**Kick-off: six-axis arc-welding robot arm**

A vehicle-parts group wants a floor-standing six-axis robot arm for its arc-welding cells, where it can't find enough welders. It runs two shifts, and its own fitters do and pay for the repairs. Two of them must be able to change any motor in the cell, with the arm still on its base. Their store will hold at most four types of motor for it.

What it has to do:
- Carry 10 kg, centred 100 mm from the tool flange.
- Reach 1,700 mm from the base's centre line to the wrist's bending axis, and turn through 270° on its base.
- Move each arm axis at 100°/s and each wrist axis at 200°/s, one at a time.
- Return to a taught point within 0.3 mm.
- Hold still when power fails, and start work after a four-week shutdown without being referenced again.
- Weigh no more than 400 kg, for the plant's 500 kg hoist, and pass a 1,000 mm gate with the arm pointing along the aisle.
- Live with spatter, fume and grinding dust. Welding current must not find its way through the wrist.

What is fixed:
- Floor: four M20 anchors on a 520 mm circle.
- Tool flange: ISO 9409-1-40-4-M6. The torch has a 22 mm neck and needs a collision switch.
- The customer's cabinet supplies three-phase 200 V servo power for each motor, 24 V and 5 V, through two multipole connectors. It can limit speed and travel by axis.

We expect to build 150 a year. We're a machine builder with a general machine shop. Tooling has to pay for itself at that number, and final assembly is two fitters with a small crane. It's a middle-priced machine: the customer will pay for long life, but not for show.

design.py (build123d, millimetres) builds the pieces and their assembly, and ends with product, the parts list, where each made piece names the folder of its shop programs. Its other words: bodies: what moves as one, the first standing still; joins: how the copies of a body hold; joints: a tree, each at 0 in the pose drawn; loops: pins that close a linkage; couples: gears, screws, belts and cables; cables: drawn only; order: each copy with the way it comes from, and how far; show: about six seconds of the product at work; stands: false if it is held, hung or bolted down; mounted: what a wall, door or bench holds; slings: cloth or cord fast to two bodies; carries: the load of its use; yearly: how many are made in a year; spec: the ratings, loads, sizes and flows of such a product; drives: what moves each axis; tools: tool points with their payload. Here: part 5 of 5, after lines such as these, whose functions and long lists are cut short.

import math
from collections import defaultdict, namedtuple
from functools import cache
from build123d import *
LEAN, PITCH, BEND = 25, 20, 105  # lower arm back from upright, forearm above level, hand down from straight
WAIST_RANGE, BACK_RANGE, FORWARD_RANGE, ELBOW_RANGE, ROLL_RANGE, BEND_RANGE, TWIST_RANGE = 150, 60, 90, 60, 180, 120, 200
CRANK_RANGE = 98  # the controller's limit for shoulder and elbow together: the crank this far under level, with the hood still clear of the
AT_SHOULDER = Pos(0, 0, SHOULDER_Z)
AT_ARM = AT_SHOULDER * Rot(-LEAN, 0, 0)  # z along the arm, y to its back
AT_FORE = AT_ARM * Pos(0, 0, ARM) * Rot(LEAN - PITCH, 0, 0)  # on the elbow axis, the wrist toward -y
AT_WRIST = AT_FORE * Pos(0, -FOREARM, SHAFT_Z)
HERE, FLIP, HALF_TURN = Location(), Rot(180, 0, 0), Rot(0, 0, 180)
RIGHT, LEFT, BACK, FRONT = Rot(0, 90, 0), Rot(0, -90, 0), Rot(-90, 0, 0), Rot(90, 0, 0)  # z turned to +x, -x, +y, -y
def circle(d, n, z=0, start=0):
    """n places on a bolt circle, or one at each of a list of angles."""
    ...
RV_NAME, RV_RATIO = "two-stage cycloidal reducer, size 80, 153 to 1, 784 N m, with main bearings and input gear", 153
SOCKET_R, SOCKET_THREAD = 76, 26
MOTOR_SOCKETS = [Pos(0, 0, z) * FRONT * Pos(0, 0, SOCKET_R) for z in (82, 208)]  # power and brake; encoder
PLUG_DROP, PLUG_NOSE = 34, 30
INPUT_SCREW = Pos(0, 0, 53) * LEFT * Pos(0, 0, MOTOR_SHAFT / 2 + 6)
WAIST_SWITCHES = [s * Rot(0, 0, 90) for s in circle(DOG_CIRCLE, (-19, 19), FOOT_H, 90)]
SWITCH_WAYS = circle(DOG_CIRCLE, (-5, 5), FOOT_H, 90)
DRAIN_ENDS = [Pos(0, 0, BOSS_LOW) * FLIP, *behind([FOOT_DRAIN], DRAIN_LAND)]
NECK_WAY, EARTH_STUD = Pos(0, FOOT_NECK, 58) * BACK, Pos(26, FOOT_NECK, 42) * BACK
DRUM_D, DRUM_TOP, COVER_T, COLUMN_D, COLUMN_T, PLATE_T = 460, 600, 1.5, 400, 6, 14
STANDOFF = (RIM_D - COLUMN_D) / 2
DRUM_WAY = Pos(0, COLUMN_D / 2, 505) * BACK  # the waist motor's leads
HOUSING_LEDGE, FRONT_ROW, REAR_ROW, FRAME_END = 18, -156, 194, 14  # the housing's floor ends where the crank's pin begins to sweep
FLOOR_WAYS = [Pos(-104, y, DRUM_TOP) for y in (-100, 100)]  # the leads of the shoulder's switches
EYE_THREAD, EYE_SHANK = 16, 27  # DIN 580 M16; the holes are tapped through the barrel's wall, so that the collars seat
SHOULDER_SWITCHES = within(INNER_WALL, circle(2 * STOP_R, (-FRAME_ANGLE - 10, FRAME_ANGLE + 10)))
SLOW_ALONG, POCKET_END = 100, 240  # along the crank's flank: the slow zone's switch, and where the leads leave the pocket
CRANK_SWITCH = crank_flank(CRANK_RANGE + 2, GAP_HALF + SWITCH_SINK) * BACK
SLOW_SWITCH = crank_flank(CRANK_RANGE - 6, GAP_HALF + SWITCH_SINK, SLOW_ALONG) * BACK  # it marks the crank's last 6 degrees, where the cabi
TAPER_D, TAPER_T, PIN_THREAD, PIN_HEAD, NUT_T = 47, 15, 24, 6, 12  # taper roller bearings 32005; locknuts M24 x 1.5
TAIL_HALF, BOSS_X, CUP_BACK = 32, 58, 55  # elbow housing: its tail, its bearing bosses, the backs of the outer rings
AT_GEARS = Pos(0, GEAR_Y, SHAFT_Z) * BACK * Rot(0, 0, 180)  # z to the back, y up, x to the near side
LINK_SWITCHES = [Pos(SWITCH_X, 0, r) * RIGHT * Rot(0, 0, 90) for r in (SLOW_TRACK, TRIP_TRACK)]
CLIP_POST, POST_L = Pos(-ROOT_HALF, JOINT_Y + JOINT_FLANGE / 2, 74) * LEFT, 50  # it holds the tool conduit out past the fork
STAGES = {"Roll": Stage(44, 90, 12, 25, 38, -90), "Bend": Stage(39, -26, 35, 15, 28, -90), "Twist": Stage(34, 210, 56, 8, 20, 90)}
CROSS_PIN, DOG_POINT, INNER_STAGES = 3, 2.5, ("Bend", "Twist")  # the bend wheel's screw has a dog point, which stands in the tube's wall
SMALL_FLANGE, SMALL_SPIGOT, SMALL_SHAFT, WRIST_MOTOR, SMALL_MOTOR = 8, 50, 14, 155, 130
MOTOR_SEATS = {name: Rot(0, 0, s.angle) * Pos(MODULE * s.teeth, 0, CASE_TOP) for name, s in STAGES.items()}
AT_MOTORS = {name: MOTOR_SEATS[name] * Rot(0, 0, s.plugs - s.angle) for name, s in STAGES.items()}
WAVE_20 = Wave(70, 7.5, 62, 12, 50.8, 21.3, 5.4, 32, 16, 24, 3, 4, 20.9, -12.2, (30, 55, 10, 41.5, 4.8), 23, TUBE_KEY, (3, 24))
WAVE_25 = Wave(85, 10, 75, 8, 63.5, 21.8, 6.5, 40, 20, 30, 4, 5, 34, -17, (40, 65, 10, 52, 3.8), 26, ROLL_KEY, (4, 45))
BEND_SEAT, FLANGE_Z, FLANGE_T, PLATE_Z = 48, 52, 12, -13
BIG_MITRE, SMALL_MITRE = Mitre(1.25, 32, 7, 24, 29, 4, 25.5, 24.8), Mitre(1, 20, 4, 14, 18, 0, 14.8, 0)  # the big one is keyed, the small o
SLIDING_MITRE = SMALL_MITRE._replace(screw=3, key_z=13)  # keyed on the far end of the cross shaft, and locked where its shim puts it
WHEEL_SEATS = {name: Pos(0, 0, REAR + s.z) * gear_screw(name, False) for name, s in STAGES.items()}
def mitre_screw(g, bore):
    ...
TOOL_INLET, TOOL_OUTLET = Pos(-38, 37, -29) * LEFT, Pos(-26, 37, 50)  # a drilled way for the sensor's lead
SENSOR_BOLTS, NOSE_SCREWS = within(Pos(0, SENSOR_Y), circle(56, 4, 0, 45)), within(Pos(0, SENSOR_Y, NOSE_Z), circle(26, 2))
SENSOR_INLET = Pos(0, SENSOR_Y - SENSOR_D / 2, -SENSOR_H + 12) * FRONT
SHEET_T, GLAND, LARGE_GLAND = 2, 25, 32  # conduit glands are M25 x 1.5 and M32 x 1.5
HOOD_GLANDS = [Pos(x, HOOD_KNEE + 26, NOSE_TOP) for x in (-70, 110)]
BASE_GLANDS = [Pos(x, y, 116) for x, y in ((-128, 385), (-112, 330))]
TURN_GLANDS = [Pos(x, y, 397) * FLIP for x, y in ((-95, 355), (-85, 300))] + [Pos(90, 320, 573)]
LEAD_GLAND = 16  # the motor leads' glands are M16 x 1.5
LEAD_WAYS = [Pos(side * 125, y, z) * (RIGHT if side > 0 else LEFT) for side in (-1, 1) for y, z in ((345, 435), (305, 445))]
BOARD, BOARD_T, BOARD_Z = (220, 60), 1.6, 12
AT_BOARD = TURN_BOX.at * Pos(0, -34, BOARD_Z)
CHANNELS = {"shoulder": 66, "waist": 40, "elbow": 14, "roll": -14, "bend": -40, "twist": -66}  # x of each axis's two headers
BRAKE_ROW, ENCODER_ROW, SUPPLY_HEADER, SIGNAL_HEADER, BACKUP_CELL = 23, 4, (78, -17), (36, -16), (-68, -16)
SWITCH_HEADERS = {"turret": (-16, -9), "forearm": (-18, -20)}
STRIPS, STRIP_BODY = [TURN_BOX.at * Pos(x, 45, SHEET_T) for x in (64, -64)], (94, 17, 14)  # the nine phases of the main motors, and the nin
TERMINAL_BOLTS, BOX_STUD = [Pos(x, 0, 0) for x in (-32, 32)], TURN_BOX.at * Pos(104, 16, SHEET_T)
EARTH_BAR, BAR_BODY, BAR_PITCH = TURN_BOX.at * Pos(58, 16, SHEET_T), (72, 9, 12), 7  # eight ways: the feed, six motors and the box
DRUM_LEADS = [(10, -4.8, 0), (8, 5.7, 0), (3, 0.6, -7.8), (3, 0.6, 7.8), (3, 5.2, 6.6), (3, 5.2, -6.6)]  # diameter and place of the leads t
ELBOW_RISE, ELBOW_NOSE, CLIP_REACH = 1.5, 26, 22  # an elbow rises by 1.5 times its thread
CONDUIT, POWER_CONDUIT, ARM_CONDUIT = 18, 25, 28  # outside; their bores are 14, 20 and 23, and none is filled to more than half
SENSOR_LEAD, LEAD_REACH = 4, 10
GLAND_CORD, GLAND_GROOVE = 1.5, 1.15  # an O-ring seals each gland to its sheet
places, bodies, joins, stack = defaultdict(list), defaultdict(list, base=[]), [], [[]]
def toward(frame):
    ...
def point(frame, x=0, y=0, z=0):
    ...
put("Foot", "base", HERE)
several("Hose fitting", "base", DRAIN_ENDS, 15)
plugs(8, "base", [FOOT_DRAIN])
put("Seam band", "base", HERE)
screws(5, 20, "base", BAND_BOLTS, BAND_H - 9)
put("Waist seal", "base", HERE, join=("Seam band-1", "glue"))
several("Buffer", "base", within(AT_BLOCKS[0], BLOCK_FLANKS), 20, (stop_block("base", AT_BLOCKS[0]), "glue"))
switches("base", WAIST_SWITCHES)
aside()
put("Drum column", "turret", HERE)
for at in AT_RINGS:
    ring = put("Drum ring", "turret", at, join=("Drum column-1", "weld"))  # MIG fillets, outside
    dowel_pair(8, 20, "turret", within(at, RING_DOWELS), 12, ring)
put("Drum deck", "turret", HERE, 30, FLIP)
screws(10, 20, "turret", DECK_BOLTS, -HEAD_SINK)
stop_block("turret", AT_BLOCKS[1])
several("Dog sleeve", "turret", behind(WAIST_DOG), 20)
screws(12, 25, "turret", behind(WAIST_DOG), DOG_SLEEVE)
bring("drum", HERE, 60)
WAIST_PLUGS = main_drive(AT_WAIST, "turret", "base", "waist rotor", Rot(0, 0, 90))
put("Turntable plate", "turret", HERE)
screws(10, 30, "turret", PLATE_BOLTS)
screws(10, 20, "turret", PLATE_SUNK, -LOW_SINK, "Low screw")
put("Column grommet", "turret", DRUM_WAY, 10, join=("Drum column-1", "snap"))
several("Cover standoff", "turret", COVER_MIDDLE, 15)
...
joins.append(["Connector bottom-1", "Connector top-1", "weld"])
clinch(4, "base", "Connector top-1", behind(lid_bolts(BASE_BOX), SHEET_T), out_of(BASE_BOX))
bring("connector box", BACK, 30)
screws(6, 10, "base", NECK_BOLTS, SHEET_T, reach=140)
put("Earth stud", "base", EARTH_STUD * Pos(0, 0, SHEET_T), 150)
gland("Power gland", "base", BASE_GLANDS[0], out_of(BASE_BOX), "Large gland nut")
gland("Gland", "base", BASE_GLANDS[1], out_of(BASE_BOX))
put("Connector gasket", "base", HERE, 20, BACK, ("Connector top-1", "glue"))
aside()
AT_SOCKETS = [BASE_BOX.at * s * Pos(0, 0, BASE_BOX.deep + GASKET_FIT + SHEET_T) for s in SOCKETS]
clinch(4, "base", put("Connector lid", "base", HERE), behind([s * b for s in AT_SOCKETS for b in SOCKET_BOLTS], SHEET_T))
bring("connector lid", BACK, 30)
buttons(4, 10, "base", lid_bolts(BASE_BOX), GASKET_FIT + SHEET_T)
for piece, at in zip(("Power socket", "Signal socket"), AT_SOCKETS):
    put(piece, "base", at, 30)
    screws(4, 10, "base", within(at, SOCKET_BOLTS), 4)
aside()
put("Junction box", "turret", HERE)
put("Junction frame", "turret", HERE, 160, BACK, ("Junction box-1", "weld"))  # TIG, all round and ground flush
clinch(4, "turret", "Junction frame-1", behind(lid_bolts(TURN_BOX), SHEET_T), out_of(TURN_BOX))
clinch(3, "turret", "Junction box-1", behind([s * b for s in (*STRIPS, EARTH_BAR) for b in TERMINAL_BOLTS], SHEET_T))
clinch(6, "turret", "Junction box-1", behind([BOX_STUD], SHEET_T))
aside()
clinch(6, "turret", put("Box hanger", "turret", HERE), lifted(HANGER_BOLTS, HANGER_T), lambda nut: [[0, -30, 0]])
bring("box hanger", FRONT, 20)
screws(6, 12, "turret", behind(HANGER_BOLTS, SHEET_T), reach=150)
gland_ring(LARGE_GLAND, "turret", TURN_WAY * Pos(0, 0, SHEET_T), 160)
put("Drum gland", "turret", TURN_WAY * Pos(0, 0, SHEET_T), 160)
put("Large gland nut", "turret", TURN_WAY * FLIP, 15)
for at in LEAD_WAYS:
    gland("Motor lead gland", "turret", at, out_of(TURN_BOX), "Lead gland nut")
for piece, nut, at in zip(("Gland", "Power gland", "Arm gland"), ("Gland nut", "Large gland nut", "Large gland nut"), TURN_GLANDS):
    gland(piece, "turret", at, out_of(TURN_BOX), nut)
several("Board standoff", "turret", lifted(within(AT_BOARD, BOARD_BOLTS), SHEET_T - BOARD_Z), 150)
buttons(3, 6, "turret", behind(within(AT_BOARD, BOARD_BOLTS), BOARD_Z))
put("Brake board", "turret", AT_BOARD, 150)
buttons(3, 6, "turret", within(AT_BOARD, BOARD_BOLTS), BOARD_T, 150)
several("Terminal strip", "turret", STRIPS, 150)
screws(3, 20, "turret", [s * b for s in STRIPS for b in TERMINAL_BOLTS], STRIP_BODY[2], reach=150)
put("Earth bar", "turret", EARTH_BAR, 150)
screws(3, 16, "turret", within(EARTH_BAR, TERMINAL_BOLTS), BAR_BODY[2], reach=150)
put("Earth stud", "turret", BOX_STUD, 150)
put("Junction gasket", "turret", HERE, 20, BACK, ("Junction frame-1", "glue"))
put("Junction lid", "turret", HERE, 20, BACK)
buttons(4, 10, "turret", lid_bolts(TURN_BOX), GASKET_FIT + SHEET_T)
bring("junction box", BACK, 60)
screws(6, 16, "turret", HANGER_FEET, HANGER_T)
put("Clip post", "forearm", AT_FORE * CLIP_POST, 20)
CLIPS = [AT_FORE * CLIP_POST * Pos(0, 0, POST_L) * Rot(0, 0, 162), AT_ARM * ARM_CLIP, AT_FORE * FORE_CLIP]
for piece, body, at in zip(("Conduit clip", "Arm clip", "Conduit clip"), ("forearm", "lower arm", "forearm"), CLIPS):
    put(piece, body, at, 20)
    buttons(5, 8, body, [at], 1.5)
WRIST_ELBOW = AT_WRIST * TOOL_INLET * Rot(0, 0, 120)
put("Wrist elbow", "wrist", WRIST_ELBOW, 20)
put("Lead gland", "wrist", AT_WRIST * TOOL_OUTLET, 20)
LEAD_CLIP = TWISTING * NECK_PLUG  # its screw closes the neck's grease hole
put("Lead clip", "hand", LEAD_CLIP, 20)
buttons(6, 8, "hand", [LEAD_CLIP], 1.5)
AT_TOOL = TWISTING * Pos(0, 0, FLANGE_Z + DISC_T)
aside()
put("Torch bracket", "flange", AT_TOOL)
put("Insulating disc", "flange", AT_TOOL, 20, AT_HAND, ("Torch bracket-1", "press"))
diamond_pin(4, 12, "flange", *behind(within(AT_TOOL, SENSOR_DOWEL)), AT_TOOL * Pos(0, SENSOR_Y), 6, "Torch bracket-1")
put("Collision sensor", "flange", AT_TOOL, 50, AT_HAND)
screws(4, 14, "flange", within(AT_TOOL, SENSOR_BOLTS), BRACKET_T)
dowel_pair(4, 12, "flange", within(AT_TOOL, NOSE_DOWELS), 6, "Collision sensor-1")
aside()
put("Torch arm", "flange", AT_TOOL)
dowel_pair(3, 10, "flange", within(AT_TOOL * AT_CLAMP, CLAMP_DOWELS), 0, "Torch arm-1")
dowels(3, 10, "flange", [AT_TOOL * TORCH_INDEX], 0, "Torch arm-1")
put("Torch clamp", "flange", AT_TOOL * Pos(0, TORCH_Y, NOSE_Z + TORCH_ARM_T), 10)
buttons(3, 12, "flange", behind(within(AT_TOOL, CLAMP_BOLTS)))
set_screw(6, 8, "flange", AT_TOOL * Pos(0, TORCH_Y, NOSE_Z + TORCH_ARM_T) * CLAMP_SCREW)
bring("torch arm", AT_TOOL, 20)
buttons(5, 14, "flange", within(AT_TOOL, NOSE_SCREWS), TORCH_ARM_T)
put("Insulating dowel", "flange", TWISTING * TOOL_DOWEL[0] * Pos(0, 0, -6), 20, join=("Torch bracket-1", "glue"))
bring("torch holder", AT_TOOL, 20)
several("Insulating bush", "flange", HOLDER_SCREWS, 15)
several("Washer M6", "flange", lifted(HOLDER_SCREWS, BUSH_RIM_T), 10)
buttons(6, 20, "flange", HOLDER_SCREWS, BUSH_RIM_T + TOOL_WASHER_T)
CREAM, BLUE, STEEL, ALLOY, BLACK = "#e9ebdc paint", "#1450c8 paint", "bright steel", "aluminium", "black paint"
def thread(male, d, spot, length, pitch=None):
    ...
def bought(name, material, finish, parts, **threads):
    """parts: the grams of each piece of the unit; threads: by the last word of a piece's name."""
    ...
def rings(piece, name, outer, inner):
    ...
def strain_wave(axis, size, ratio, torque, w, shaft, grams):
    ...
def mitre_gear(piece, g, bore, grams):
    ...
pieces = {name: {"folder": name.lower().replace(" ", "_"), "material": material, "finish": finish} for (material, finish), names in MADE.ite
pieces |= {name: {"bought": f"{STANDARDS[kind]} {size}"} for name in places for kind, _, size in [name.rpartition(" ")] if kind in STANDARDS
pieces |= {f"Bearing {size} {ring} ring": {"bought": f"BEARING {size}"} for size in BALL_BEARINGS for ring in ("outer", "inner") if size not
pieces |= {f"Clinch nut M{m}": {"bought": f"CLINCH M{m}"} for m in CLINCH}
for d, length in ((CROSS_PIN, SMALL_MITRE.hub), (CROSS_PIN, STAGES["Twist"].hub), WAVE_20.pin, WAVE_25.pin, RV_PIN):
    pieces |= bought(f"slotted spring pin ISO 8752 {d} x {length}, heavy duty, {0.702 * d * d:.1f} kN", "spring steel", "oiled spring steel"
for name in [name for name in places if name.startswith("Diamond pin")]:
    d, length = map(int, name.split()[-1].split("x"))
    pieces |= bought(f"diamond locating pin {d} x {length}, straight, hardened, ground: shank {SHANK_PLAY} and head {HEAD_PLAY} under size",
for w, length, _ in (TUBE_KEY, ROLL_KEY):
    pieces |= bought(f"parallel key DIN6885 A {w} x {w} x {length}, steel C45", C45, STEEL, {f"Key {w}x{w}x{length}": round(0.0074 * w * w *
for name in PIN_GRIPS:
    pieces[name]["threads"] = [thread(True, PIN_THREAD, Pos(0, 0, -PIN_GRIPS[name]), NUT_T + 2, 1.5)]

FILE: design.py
for part in (
        bought(RV_NAME, "alloy steel", "blackened steel", {"Reducer case": 4100, "Reducer carrier": 9000, "Reducer input gear": 160}, gear=[thread(False, 5, INPUT_SCREW * Pos(0, 0, 1), 7)]),
        bought("AC servo motor 200 V 1.5 kW, 7.2 N m at 2000 rpm, 3000 rpm at most, 130 flange, with shaft seal, 24 V brake 8 N m, absolute encoder and thermal protector", "steel", BLACK, {"Motor stator": 5600, "Motor rotor": 2900, "Motor brake": 2000, "Motor encoder": 700},
               stator=[thread(True, SOCKET_THREAD, MOTOR_SOCKETS[0], 8, 1.5)], encoder=[thread(True, SOCKET_THREAD, MOTOR_SOCKETS[1], 8, 1.5)]),
        bought("AC servo motor 200 V 400 W, 1.27 N m, 3000 rpm, 60 flange, with shaft seal, 24 V brake and absolute encoder", "steel", BLACK, {"Wrist motor case": 1450, "Wrist motor rotor": 350}),
        bought("AC servo motor 200 V 200 W, 0.64 N m, 3000 rpm, 60 flange, with shaft seal, 24 V brake and absolute encoder", "steel", BLACK, {"Small motor case": 1150, "Small motor rotor": 250}),
        bought("keyed circular elbow plug, size 1, 630 V 30 A", "aluminium", "#7d8488 paint", {"Motor plug": 90}, plug=[thread(False, SOCKET_THREAD, HERE, 7, 1.5)]),
        strain_wave("Roll", 25, 80, 63, WAVE_25, 25, (210, 84, 126)), strain_wave("Bend", 20, 80, 34, WAVE_20, 12, (130, 56, 84)), strain_wave("Twist", 20, 50, 25, WAVE_20, 12, (130, 56, 84)),
        rings("Bearing 6805", "ball bearing 6805-2RS, 25 x 37 x 7, with contact seals, greased for life", 14, 8),
        rings("Bearing 6701", "thin ball bearing 6701, 12 x 18 x 4", 1.9, 1.2), rings("Taper bearing", "taper roller bearing 32005, 25 x 47 x 15", 36, 74),
        rings("Roll bearing", "crossed roller bearing 40 x 65 x 10, split outer ring, 10.6 kN", 93, 67), rings("Output bearing", "crossed roller bearing 30 x 55 x 10, split outer ring, 8.36 kN", 70, 50),
        mitre_gear("Mitre gear 32 bore 15", BIG_MITRE, 15, 55), mitre_gear("Mitre gear 32 bore 12", BIG_MITRE, 12, 62), mitre_gear("Mitre gear 20", SMALL_MITRE, 8, 11), mitre_gear("Sliding mitre gear", SLIDING_MITRE, 8, 11),
        bought("rotary shaft seal 30 x 40 x 7, type A, nbr", "rubber NBR", "black rubber", {"Elbow seal": 7}), bought("rotary shaft seal 35 x 42 x 4, nbr", "rubber NBR", "black rubber", {"Neck seal": 3}),
        bought("rotary shaft seal 45 x 52 x 4, nbr", "rubber NBR", "black rubber", {"Roll seal": 4}), bought("axial lip seal ring 428 x 454 x 11, nbr", "rubber NBR", "black rubber", {"Waist seal": 130}),
        bought("rotary shaft seal 30 x 37 x 4, nbr", "rubber NBR", "black rubber", {"Eye seal": 3}), bought("rotary shaft seal 30 x 47 x 7, type A, nbr", "rubber NBR", "black rubber", {"Inner seal": 11}),
        bought("rotary shaft seal 25 x 33 x 6, nbr", "rubber NBR", "black rubber", {"Tube seal": 4}),
        bought("O-ring 184.8 x 2, nbr", "rubber NBR", "black rubber", {"Reducer O-ring": 2}), bought("O-ring 134 x 2, nbr", "rubber NBR", "black rubber", {"Carrier O-ring": 1.6}),
        bought("shim ring 8 x 14 x 0.5, steel, DIN 988", "steel", STEEL, {"Shim ring": 0.4}), bought("shim ring 8 x 10 x 0.5, steel", "steel", STEEL, {"Cross shim": 0.11}), bought("shim ring 15 x 18 x 1.5, steel", "steel", STEEL, {"Bend shim": 0.9}),
        bought("ground spacer ring 8 x 10 x 2.5", "steel", STEEL, {"Cross spacer": 0.55}), bought("ground spacer ring 8 x 10 x 8", "steel", STEEL, {"Twist collar": 1.7}),
        {"Circlip 8": {"bought": "shaft circlip DIN 471 8 x 0.8, groove 7.6 x 0.9", "material": "spring steel", "finish": "blackened spring steel", "grams": 0.235, "flexible": True}},
        bought("dog point set screw ISO 4028 M4 x 8", "alloy steel", "blackened steel", {"Dog point screw": 0.5}, screw=[thread(True, 4, HERE, 6)]),
        bought("low head socket screw DIN 7984 M10 x 20, class 10.9", "alloy steel", "blackened steel", {"Low screw M10x20": 19}, M10x20=[thread(True, 10, HERE, 20)]),
        bought("sintered bronze flanged bush 15 x 20 x 12", "sintered bronze", "bronze", {"Tube bush": 12}), bought("sintered bronze flanged bush 8 x 11 x 10", "sintered bronze", "bronze", {"Shaft bush": 4}),
        bought("self-locking thin nut M24 x 1.5", "steel", "zinc steel", {"Locknut": 62}, Locknut=[thread(False, PIN_THREAD, FLIP, NUT_T, 1.5)]),
        bought("eye bolt DIN 580 M16, 700 kg", "steel", CREAM, {"Eye bolt": 273}, bolt=[thread(True, EYE_THREAD, HERE, EYE_SHANK)]),
        bought("push-in fitting M8 for 6 mm tube", "brass", "nickel", {"Hose fitting": 9}, fitting=[thread(True, 8, HERE, 8)]),
        bought("steel spacer sleeve 13 x 20 x 8", "steel", "zinc steel", {"Dog sleeve": 11}), bought("serrated safety washer M6, 6.4 x 10 x 1", "spring steel", "blackened steel", {"Safety washer": 0.4}),
        bought("thick washer DIN 7349 M5, 5.3 x 15 x 2, zinc steel", "steel", "zinc steel", {"Large washer M5": 2.4}),
        bought("insulating flanged bush for M6, 6.2 x 8 x 10, flange 13 x 1.5", "phenolic laminate", "brown plastic", {"Insulating bush": 0.5}), bought("glass-epoxy dowel 6 h9 x 16", "FR4", "green", {"Insulating dowel": 0.9}),
        bought("flat inductive proximity switch 24 V, normally closed, all metals to 6 mm, 28 x 16 x 6", "PBT", "yellow plastic", {"Overtravel switch": 20}),
        bought("hexagon standoff M5 x 28.4, male and female", "steel", "zinc steel", {"Cover standoff": 12}, standoff=[thread(True, 5, HERE, 6), thread(False, 5, Pos(0, 0, STANDOFF), 12)]),
        bought("hexagon standoff M5 x 50, male and female", "steel", "zinc steel", {"Clip post": 21}, post=[thread(True, 5, HERE, 6), thread(False, 5, Pos(0, 0, POST_L), 12)]),
        bought("hexagon standoff M3 x 10", "brass", "brass", {"Board standoff": 2}, standoff=[thread(False, 3, Pos(0, 0, 10), 10)]),
        bought("conduit gland M25", "PA6", "black plastic", {"Gland": 18}, Gland=[thread(True, GLAND, HERE, 8, 1.5)]),
        bought("die-cast conduit elbow M25", "zinc", CREAM, {"Elbow gland": 95}, gland=[thread(True, GLAND, HERE, 8, 1.5)]),
        bought("conduit gland M32 for 25 mm conduit", "PA6", "black plastic", {"Power gland": 28}, gland=[thread(True, LARGE_GLAND, HERE, 8, 1.5)]),
        bought("conduit gland M32 for 28 mm conduit", "PA6", "black plastic", {"Arm gland": 26}, gland=[thread(True, LARGE_GLAND, HERE, 8, 1.5)]),
        bought("die-cast conduit elbow M32", "zinc", CREAM, {"Arm elbow": 160}, elbow=[thread(True, LARGE_GLAND, HERE, 8, 1.5)]),
        bought("gland locknut M32 x 1.5", "PA6", "black plastic", {"Large gland nut": 4}, nut=[thread(False, LARGE_GLAND, FLIP, 5, 1.5)]),
        bought("reducing elbow for 18 mm conduit, with a threaded stub of 12", "PA6", "black plastic", {"Wrist elbow": 18}, elbow=[thread(True, 12, HERE, 8)]),
        bought("cable gland M8", "brass", "nickel", {"Lead gland": 6}, gland=[thread(True, 8, HERE, 8)]),
        bought("gland locknut M25 x 1.5", "PA6", "black plastic", {"Gland nut": 3}, nut=[thread(False, GLAND, FLIP, 5, 1.5)]),
        bought("earth stud M6 with ring terminal, nuts and star washer", "brass", "brass", {"Earth stud": 14}, stud=[thread(True, 6, HERE, 10)]),
        bought("screw terminal strip, 12 poles, 450 V 32 A", "PA6", "white plastic", {"Terminal strip": 35}),
        bought("rubber grommet for a 25 hole in 1.5 sheet", "rubber CR", "black rubber", {"Drum grommet": 3}), bought("earth terminal bar, 8 ways, 6 mm2", "brass", "brass", {"Earth bar": 55}),
        bought("cable gland M32 x 1.5, IP65, with a split insert for leads of 10, 8 and 4 x 3", "PA6", "black plastic", {"Drum gland": 32}, gland=[thread(True, LARGE_GLAND, HERE, 8, 1.5)]),
        bought("rubber grommet for a 25 hole in 6 plate", "rubber CR", "black rubber", {"Column grommet": 4}), bought("blind rubber grommet for a 16 hole in 1.5 sheet", "rubber CR", "black rubber", {"Drum plug": 3}),
        bought("cable gland M16 x 1.5, cable 4.5 to 10 mm", "PA6", "black plastic", {"Motor lead gland": 7}, gland=[thread(True, LEAD_GLAND, HERE, 8, 1.5)]),
        bought("gland locknut M16 x 1.5", "PA6", "black plastic", {"Lead gland nut": 1.3}, nut=[thread(False, LEAD_GLAND, FLIP, 5, 1.5)]),
        *[bought(f"O-ring {m + 1} x {GLAND_CORD}, NBR 70", "rubber NBR", "black rubber", {f"Gland O-ring M{m}": grams}) for m, grams in ((LEAD_GLAND, 0.13), (GLAND, 0.19), (LARGE_GLAND, 0.24))],
        bought("P-clip for 18 mm conduit", "steel", CREAM, {"Conduit clip": 12}), bought("P-clip for 28 mm conduit", "steel", CREAM, {"Arm clip": 17}), bought("P-clip for 4 mm cable, M6", "steel", CREAM, {"Lead clip": 3}),
        bought("keyed multipole panel socket, size 10 B, 42 poles 250 V 10 A", "aluminium", "grey paint", {"Power socket": 190}),
        bought("keyed multipole panel socket, size 10 B, 42 poles 50 V 5 A", "aluminium", "grey paint", {"Signal socket": 190}),
        bought("torch collision sensor 24 V, normally closed", "aluminium", "chrome", {"Collision sensor": 620}, sensor=[*(thread(False, 4, b, 7) for b in SENSOR_BOLTS), *(thread(False, 5, b, 10) for b in NOSE_SCREWS)])):
    pieces |= part
pieces["Motor rotor"]["finish"] = pieces["Wrist motor rotor"]["finish"] = pieces["Small motor rotor"]["finish"] = pieces["Reducer carrier"]["finish"] = STEEL


HOME = dict.fromkeys(("waist", "shoulder", "elbow", "roll", "bend", "twist"), 0)


def hinge(name, on, frame):
    return {"name": name, "type": "hinge", "on": on, "moves": name, "at": point(frame), "axis": toward(frame)}


def axis(name, on, moves, frame, *limits):
    return hinge(name, on, frame) | {"moves": moves, "range": list(limits), "after": {other: 0 for other in HOME if other != name}}


def pinned(first, second, frame):
    return {"between": [first, second], "at": point(frame), "axis": toward(frame)}


def couple(follows, drive, ratio, follower, driver, **more):
    return {"follows": follows, "drive": drive, "ratio": ratio, "between": [follower, driver], **more}


def drive(joint, motor, k, rated, peak, speed, **more):
    return {"joint": joint, "by": [f"{motor} {'stator' if motor == 'Motor' else 'case'}-{k}", f"{motor} rotor-{k}"], "rated": rated, "peak": peak, "speed": speed, "brake": True, **more}


SQUARE = PITCH - LEAN  # the elbow's value at which the two arms stand square


def run(body, frame, *points):
    """Points of a cable on one body, as (x, y, z) in that frame; three more numbers fix its direction there."""
    return [(body, Vector(point(frame, *p[:3])), Vector(point(frame, *p[3:])) - frame.position if p[3:] else None) for p in points]


def along(body, frame, *heights, way=1):
    """Straight through a fitting, along its z."""
    return run(body, frame, *[(0, 0, z, 0, 0, way) for z in heights])


def cable(d, *runs, finish="black rubber"):
    spots = [s for r in runs for s in r]
    ways = [way or (at - spots[k - 1][1]).normalized() + (spots[k + 1][1] - at).normalized() for k, (_, at, way) in enumerate(spots)]
    return {"d": d, "finish": finish, "through": [[body, [round(v, 2) for v in at], [round(v, 4) for v in way.normalized()]] for (body, at, _), way in zip(spots, ways)]}


def header(x, y, way=-1):
    return along("turret", AT_BOARD * Pos(x, y), BOARD_T + 7, way=way)


def terminal(axis, row):
    """The middle one of an axis's three poles; the feed is on row -1, the motor on row 1."""
    strip, x = POLES[axis]
    return along("turret", STRIPS[strip] * Pos(x, 5 * row), STRIP_BODY[2], way=-1)


def earth_way(k, way=-1):
    return along("turret", EARTH_BAR * Pos((k - 3.5) * BAR_PITCH, 0), BAR_BODY[2], way=way)


def bow(start, end, y, share=0.6):
    """A lead in the junction box stands off the floor, out to y, on its way to a terminal."""
    x, _, z = start[-1][1] * (1 - share) + end[0][1] * share
    return start + run("turret", HERE, (x, y, z)) + end


def plug_mouth(plug):
    return along("turret", plug * Pos(0, 0, PLUG_DROP) * RIGHT, PLUG_NOSE)


def elbow_mouth(body, elbow, m, way):
    """A conduit is pushed home to the corner of its elbow."""
    return along(body, elbow * Pos(0, 0, ELBOW_RISE * m) * RIGHT, *(1, ELBOW_NOSE)[::way], way=way)


def in_clip(body, clip, conduit, way, reach=CLIP_REACH, straight=(0,)):
    return along(body, clip * Pos(reach, 0, conduit / 2 + 2) * BACK, *straight, way=way)


def in_gland(body, gland, spot, way):
    """Where one of the leads that lie side by side in a conduit leaves it (way -1) or enters it."""
    return along(body, gland * Pos(spot.position), *(0, -10)[::-way], way=way)


def through_drum(k):
    """Through the drum's grommet and the junction box's gland."""
    _, x, z = DRUM_LEADS[k]
    return run("turret", DRUM_WAY, *[(x, -z, y, 0, 0, 1) for y in (-12, 74)])


def stripped(axis, mouth, y, *over):
    """A power lead loses its sheath just inside its gland: its phases go to the strip, its brake pair to the board, its earth core to the bar."""
    strip, _ = POLES[axis]
    return [cable(PHASES[strip], mouth, run("turret", HERE, *over), terminal(axis, 1)),
            cable(3, bow(mouth, header(CHANNELS[axis], BRAKE_ROW), y), finish="red plastic"), cable(3, bow(mouth, earth_way(EARTH_WAYS.index(axis)), y), finish=EARTH_GREEN)]


def motor_leads(axis, sockets, side):
    """Power and encoder lead of axis 2 or 3, down to the junction box."""
    power, encoder = LEAD_WAYS[2:][::-1] if side > 0 else LEAD_WAYS[:2][::-1]
    inside = along("turret", power, 20, -8, way=-1)
    return [cable(10, plug_mouth(sockets[0]), run("turret", HERE, (side * 275, 140, 615), (side * 205, 270, 485)), inside),
            cable(8, plug_mouth(sockets[1]), run("turret", HERE, (side * 340, 130, 640), (side * 235, 270, 520), (side * 185, 330, 445)), along("turret", encoder, 20, -8, way=-1),
                  header(CHANNELS[axis], ENCODER_ROW)), *stripped(axis, inside[1:], 298, (side * 35 - 35, 315, 498 + side * 12))]


SIX_LEADS, THIN_LEADS, FEEDS = circle(15, 6), circle(4, 3), circle(12.4, 3) + circle(14.8, 3, 0, 60)  # leads side by side in a gland
POLES = {"elbow": (0, -36), "waist": (0, -4), "shoulder": (0, 28), "roll": (1, 28), "bend": (1, -4), "twist": (1, -36)}  # strip, and place on it
PHASES = (7, 5)  # three cores of 2.5 mm2, and three of 0.75 mm2
EARTH_WAYS, EARTH_GREEN = ["twist", "bend", "roll", "elbow", "waist", "box", "feed", "shoulder"], "#9bb52a plastic"


def feed(k, axis):
    """The three phases of one axis: from the power socket into the power conduit, and out of it to their poles."""
    strip, _ = POLES[axis]
    d, n = PHASES[strip], k % 3
    return [cable(d, along("base", AT_SOCKETS[0] * Pos(20 - 20 * n, 9 * strip - 4), -14, way=-1), run("base", HERE, (15 + 8 * n, 376 - 10 * n, 50 + 14 * strip), (-85, 390 - 10 * n, 46 + 12 * strip)), in_gland("base", BASE_GLANDS[0], FEEDS[k], 1)),
            cable(d, bow(in_gland("turret", TURN_GLANDS[1], FEEDS[k], -1), terminal(axis, -1), 302 + 30 * strip, 0.75))]

def wrist_leads(k, name, length):
    """Power and encoder lead of a wrist motor: in the hood from the arm conduit to its plugs, and in the junction box to its terminals and its header."""
    axis, leads = name.lower(), []
    for n, z in enumerate((length - 85, length - 16)):
        spot, plug = SIX_LEADS[(2 * k + n + 2) % 6], AT_GEARS * AT_MOTORS[name] * Pos(0, 40, z) * BACK
        (x, y, _), (px, py, pz) = (AT_FORE.inverse() * HOOD_ELBOWS[1] * spot).position, plug.position
        over = [(15, py - 30, 136 + 8 * k), (px - 38, py - 6, pz + 42)] if px < 0 else [(px + 46, py - 18, pz + 42)]
        inside = in_gland("turret", TURN_GLANDS[2], spot, -1)
        leads += [cable(6, in_gland("forearm", HOOD_ELBOWS[1], spot, -1), run("forearm", AT_FORE, (x - 2, y + 40, 136 + (y - HOOD_GLANDS[1].position.Y) / 2), *over), along("forearm", AT_FORE * plug, 0, way=-1)),
                  *([cable(6, inside, header(CHANNELS[axis], ENCODER_ROW))] if n else stripped(axis, inside, 310))]
    return leads


def turret_switch_lead(switch, way, route, k):
    return cable(3, run("turret", switch, (14 * way, 0, 2.5, way, 0, 0)), route, bow(through_drum(k), header(*SWITCH_HEADERS["turret"]), 302, 0.5))


# Supplies, all from the control cabinet, whose drivers, contactor and stop button are left out:
#   motor power  3 x 200 V from one driver an axis; axes 1 to 3: 9 A, 27 A peak, on 2.5 mm2; axes 4 to 6: 2.6 A, 8 A peak, on 0.75 mm2
#                power socket (three 10 A contacts a phase for axes 1 to 3), power conduit, three poles an axis on the terminal strips (9 of 12 on each);
#                then the three power leads, and the arm conduit to the wrist motors
#   brakes       24 V, 3.3 A, cut by the cabinet's stop button; each brake has a return of its own to a relay there, so that one axis can be freed alone
#                signal socket, signal conduit, brake board; the pair in each power lead is plugged straight into its header there
#   encoders     5 V, 0.6 A and one RS-485 pair an axis to its driver: signal socket, signal conduit, brake board, encoder leads; 3.6 V backup cell on the board
#   switches     24 V, 90 mA to the cabinet's safety inputs: overtravel of axis 1 straight to the signal socket; of shoulder and crank, and the crank's slow zone, by the board;
#                overtravel and slow zone of the elbow by the board and the arm conduit; the torch collision sensor by these, the tool conduit and the lead through the wrist
#   earth        power socket to the stud in the foot, and from it a core in the power conduit to the earth bar; from the bar to the junction box's stud, and a core in every power lead
cables = [
    cable(POWER_CONDUIT, along("base", BASE_GLANDS[0], 0, 36), run("base", HERE, (-112, 388, 268), (-39, 408, 312), (110, 478, 250), (202, 428, 204)),
          run("turret", HERE, (200, 316, 185), (96, 262, 168), (-14, 286, 174), (-75, 303, 240)), along("turret", TURN_GLANDS[1], 40, 0, way=-1)),
    *[lead for k, name in enumerate(POLES) for lead in feed(k, name)],
    cable(CONDUIT, along("base", BASE_GLANDS[1], 0, 30), run("base", HERE, (-102, 339, 203), (-58, 343, 245), (20, 328, 272), (218, 373, 285)),
          run("turret", HERE, (200, 500, 295), (27, 505, 262), (-100, 474, 220), (-146, 424, 248), (-108, 364, 322)), along("turret", TURN_GLANDS[0], 28, 0, way=-1)),
    cable(10, along("base", AT_SOCKETS[1], -14, way=-1), run("base", HERE, (-95, 351, 64)), along("base", BASE_GLANDS[1], -10, 0)),
    cable(8, in_gland("turret", TURN_GLANDS[0], Pos(3, 0), -1), run("turret", HERE, (-66, 330, 452)), header(*SIGNAL_HEADER)),
    cable(5, in_gland("turret", TURN_GLANDS[0], Pos(-4, 0), -1), run("turret", HERE, (-104, 325, 445)), header(*SUPPLY_HEADER), finish="red plastic"),
    cable(4, along("base", AT_SOCKETS[0] * Pos(10, -12), -14, way=-1), along("base", EARTH_STUD, 18, way=-1), finish=EARTH_GREEN),
    cable(4, along("base", EARTH_STUD, 18), run("base", HERE, (-10, 345, 30), (-100, 380, 36)), in_gland("base", BASE_GLANDS[0], HERE, 1), finish=EARTH_GREEN),
    cable(4, bow(in_gland("turret", TURN_GLANDS[1], HERE, -1), earth_way(EARTH_WAYS.index("feed")), 292, 0.75), finish=EARTH_GREEN),
    cable(3, bow(earth_way(EARTH_WAYS.index("box"), 1), along("turret", BOX_STUD, 16, way=-1), 279, 0.5), finish=EARTH_GREEN),
    *motor_leads("shoulder", NEAR_PLUGS, -1), *motor_leads("elbow", FAR_PLUGS, 1),
    cable(10, plug_mouth(WAIST_PLUGS[0]), run("turret", HERE, (75, 115, 400), (5, 145, 480)), through_drum(0)), *stripped("waist", through_drum(0)[1:], 294, (-19, 301, 513), (-47, 298, 528)),
    cable(8, plug_mouth(WAIST_PLUGS[1]), run("turret", HERE, (55, 120, 490)), through_drum(1), run("turret", HERE, (-6, 304, 492), (-29, 301, 467)), header(CHANNELS["waist"], ENCODER_ROW)),
    cable(ARM_CONDUIT, along("turret", TURN_GLANDS[2], 0, 36), run("turret", HERE, (150, 300, 735), (260, 260, 825), (260, 155, 905), (185, 15, 953, 0, -1, 0)),  # this bow is slack for the shoulder's whole swing, up to its buffers
          run("lower arm", AT_ARM, (162, -193, 195, -0.2, -0.4, 0.9), (140, -166, 322)), in_clip("lower arm", CLIPS[1], ARM_CONDUIT, -1), run("lower arm", AT_ARM, (136, -68, 640), (138, -45, 780)),
          run("forearm", AT_FORE, (128, 67, 185), (115, 170, 238)), elbow_mouth("forearm", HOOD_ELBOWS[1], LARGE_GLAND, -1)),
    *wrist_leads(0, "Roll", WRIST_MOTOR), *wrist_leads(1, "Bend", WRIST_MOTOR), *wrist_leads(2, "Twist", SMALL_MOTOR),
    *[cable(3, in_gland("turret", TURN_GLANDS[2], spot, -1), run("turret", HERE, (60 + 4 * k, 315, 470)), header(SWITCH_HEADERS["forearm"][0] + 7 - 7 * k, SWITCH_HEADERS["forearm"][1]), finish="grey plastic") for k, spot in enumerate(THIN_LEADS)],
    cable(3, in_gland("forearm", HOOD_ELBOWS[1], THIN_LEADS[0], -1), run("forearm", AT_FORE, (95, 352, 155), (-60, 345, 158), (-90, 362, 152), (-78, 381, 162)), along("forearm", HOOD_ELBOWS[0], -8)),
    *[cable(3, run("forearm", AT_FORE * switch, (14, 0, 3, 1, 0, 0)), run("forearm", AT_FORE, (58, 60, (switch.position.Z + z) / 2), (TAIL_HALF + 6, 130, z, 0, 1, 0), (TAIL_HALF + 6, 235, z, 0, 1, 0), (75, 310, z + 30), (106, 360, z + 60)),
            in_gland("forearm", HOOD_ELBOWS[1], spot, 1), along("forearm", HOOD_ELBOWS[1] * Pos(spot.position), ELBOW_RISE * LARGE_GLAND)) for switch, spot, z in zip(LINK_SWITCHES, THIN_LEADS[1:], (78, 84))],
    cable(CONDUIT, elbow_mouth("forearm", HOOD_ELBOWS[0], GLAND, 1), run("forearm", AT_FORE, (-85, 237, 185), (-120, 73, 114)), in_clip("forearm", CLIPS[0], CONDUIT, 1),
          run("forearm", AT_FORE, (-110, -183, 36), (-78, -310, 32), (-72, -440, 36), (-70, -585, 60), (-70, -731, 90)), in_clip("forearm", CLIPS[2], CONDUIT, -1),
          run("forearm", AT_FORE, (-105, -940, 61), (-166, -971, -14), (-222, -1048, -101), (-174, -1116, -126), (-68, -1148, -37)), elbow_mouth("wrist", WRIST_ELBOW, 12, -1)),  # this loop is slack for the whole roll
    cable(SENSOR_LEAD, along("wrist", AT_WRIST * TOOL_OUTLET, -78, 12), run("wrist", AT_WRIST, (-11, 20, 82), (48, -28, 68), (104, -68, 6)), run("hand", TWISTING, (14, 66, -36)), in_clip("hand", LEAD_CLIP, SENSOR_LEAD, -1, LEAD_REACH, (6, -6)),
          run("hand", TWISTING, (28, 36, 42), (60, 2, 38), (70, -32, 8), (68, -18, -30), (48, 24, -26), (10, 62, -12)), along("flange", AT_TOOL * SENSOR_INLET, 10, way=-1), finish="grey plastic"),  # the arch is slack for the whole bend; the loop of 300 behind the hand winds round the neck for the whole twist
    *[turret_switch_lead(switch, 1, run("turret", HERE, (-107, 0.8 * y, 660)) + along("turret", way, HOUSING_LEDGE, -PLATE_T, way=-1) + run("turret", HERE, (-95, y + 35, 545), (-45, 150, 515)), k)
      for switch, way, k in zip(SHOULDER_SWITCHES, FLOOR_WAYS, (2, 3)) for y in [way.position.Y]],
    turret_switch_lead(CRANK_SWITCH, -1, run("turret", CRANK_SWITCH, (-85, 0, 2.5, -1, 0, 0)) + run("turret", HERE, (113, -55, 535), (105, 60, 525), (40, 145, 515)), 4),
    turret_switch_lead(SLOW_SWITCH, -1, run("turret", SLOW_SWITCH, (SLOW_ALONG - POCKET_END, 0, 2.5, -1, 0, 0)) + run("turret", HERE, (117, -20, 528), (110, 60, 518), (44, 145, 505)), 5),
    *[cable(3, run("base", switch, *[(-x * side, 0, 5, -side, 0, 0) for x in (14, 20)]), along("base", way, -5, -22, way=-1), run("base", HERE, (-12 * side, 190, 68)), along("base", NECK_WAY * Pos(-3 * side, 0), -25, 10),
            along("base", AT_SOCKETS[1] * Pos(-14, 5 * side), -14)) for switch, way, side in zip(WAIST_SWITCHES, SWITCH_WAYS, (-1, 1))],
    cable(6, along("base", DRAIN_ENDS[0], 10), run("base", HERE, (35, 20, 62)), along("base", DRAIN_ENDS[1], 10, way=-1), finish="white plastic")]  # the waist's drain hose

product = {
    "name": "Six-axis parallel-link welding robot, 10 kg",
    "yearly": 150,
    "pieces": pieces,
    "bodies": bodies,
    "joins": joins,  # glue is retaining compound on bearings and diamond pins, epoxy on guides and the insulating dowel, and contact adhesive on rubber
    "joints": [
        axis("waist", "base", "turret", HERE, -WAIST_RANGE, WAIST_RANGE),
        axis("shoulder", "turret", "lower arm", AT_SHOULDER * RIGHT, LEAN - BACK_RANGE, LEAN + FORWARD_RANGE),
        axis("elbow", "lower arm", "forearm", AT_FORE * RIGHT, SQUARE - ELBOW_RANGE, SQUARE + ELBOW_RANGE),
        axis("roll", "forearm", "wrist", ALONG, -ROLL_RANGE, ROLL_RANGE),
        axis("bend", "wrist", "hand", ACROSS, -BEND - BEND_RANGE, BEND_RANGE - BEND),
        axis("twist", "hand", "flange", TWISTING, -TWIST_RANGE, TWIST_RANGE),
        hinge("crank", "turret", AT_SHOULDER * RIGHT) | {"range": [PITCH - CRANK_RANGE, PITCH + FORWARD_RANGE + ELBOW_RANGE]}, hinge("rod", "crank", AT_LOW_PIN),
        hinge("waist rotor", "turret", HERE), hinge("shoulder rotor", "turret", AT_SHOULDER * RIGHT), hinge("elbow rotor", "turret", AT_SHOULDER * RIGHT),
        hinge("roll shaft", "forearm", ALONG), hinge("bend shaft", "wrist", ALONG), hinge("twist shaft", "wrist", ALONG),
        hinge("bend input", "wrist", ACROSS), hinge("cross shaft", "hand", ACROSS), hinge("twist input", "hand", TWISTING),
        hinge("cross gear", "wrist", ACROSS), hinge("bend wheel", "forearm", ALONG), hinge("twist wheel", "forearm", ALONG),
        *[hinge(f"{name.lower()} rotor", "forearm", GEARS * seat) for name, seat in MOTOR_SEATS.items()]],

    "loops": [
        pinned("rod", "forearm", AT_HIGH_PIN),  # the parallelogram
        pinned("cross gear", "cross shaft", AT_CROSS_GEAR * mitre_screw(SMALL_MITRE, 8)),
        *[pinned(f"{name.lower()} wheel", f"{name.lower()} shaft", ALONG * WHEEL_SEATS[name]) for name in INNER_STAGES]],
    "couples": [
        couple("waist rotor", "waist", -RV_RATIO, "Reducer input gear-1", "Reducer carrier-1", unit=True),
        couple("shoulder rotor", "shoulder", RV_RATIO, "Reducer input gear-2", "Reducer carrier-2", unit=True),
        couple("elbow rotor", "crank", RV_RATIO, "Reducer input gear-3", "Reducer carrier-3", unit=True),
        couple("roll shaft", "roll", -80, "Roll wave generator-1", "Roll flexspline-1", unit=True),
        couple("bend input", "bend", -80, "Bend wave generator-1", "Bend flexspline-1", unit=True),
        couple("twist input", "twist", -50, "Twist wave generator-1", "Twist flexspline-1", unit=True),
        couple("bend shaft", "bend input", -1, "Mitre gear 32 bore 15-1", "Mitre gear 32 bore 12-1"),
        couple("cross shaft", "twist input", 1, "Sliding mitre gear-1", "Mitre gear 20-3"),
        couple("twist shaft", "cross gear", 1, "Mitre gear 20-1", "Mitre gear 20-2"),
        *[couple(f"{name.lower()} rotor", f"{name.lower()} {'wheel' if name in INNER_STAGES else 'shaft'}", -1, f"{name} pinion-1", f"{name} wheel-1") for name in STAGES]],
    "drives": [
        drive("waist", "Motor", 1, 500, 1500, 117), drive("shoulder", "Motor", 2, 750, 1900, 115), drive("elbow", "Motor", 3, 450, 1350, 115, **{"with": "shoulder"}),
        drive("roll", "Wrist motor", 1, 40, 120, 225), drive("bend", "Wrist motor", 2, 34, 74, 225, **{"with": "roll"}),
        drive("twist", "Small motor", 1, 15, 45, 360, **{"with": "bend"})],  # its motor turns with the roll too
    "tools": [{"on": "Tool flange-1", "at": point(TWISTING, z=FLANGE_Z), "payload_kg": 10}],
    "carries": [{"on": ["Tool flange-1"], "newtons": 100}],
    "slings": [["Apron-1", "turret", "lower arm"]],
    "cables": cables,
    "order": stack[0],  # cables are drawn in and terminated before each lid, hood and cover goes on
    "show": [
        {"move": HOME | {"waist": -75, "shoulder": 50, "bend": -55}, "seconds": 1.5},
        {"move": {"waist": 10, "shoulder": 62, "elbow": -12, "roll": 35, "bend": -55, "twist": -70}, "seconds": 2, "steady": True},
        {"move": {"waist": 78, "shoulder": 30, "elbow": 20, "roll": -60, "bend": -115, "twist": -140}, "seconds": 1.5},
        {"move": HOME, "seconds": 1.5}],
    "stands": False,
    "mounted": ["Foot-1"],
    "spec": {"grams": 340000, "volts": 200, "mates": [["Tool flange-1", "PCD 40"], ["Foot-1", "PCD 520"]]},
}
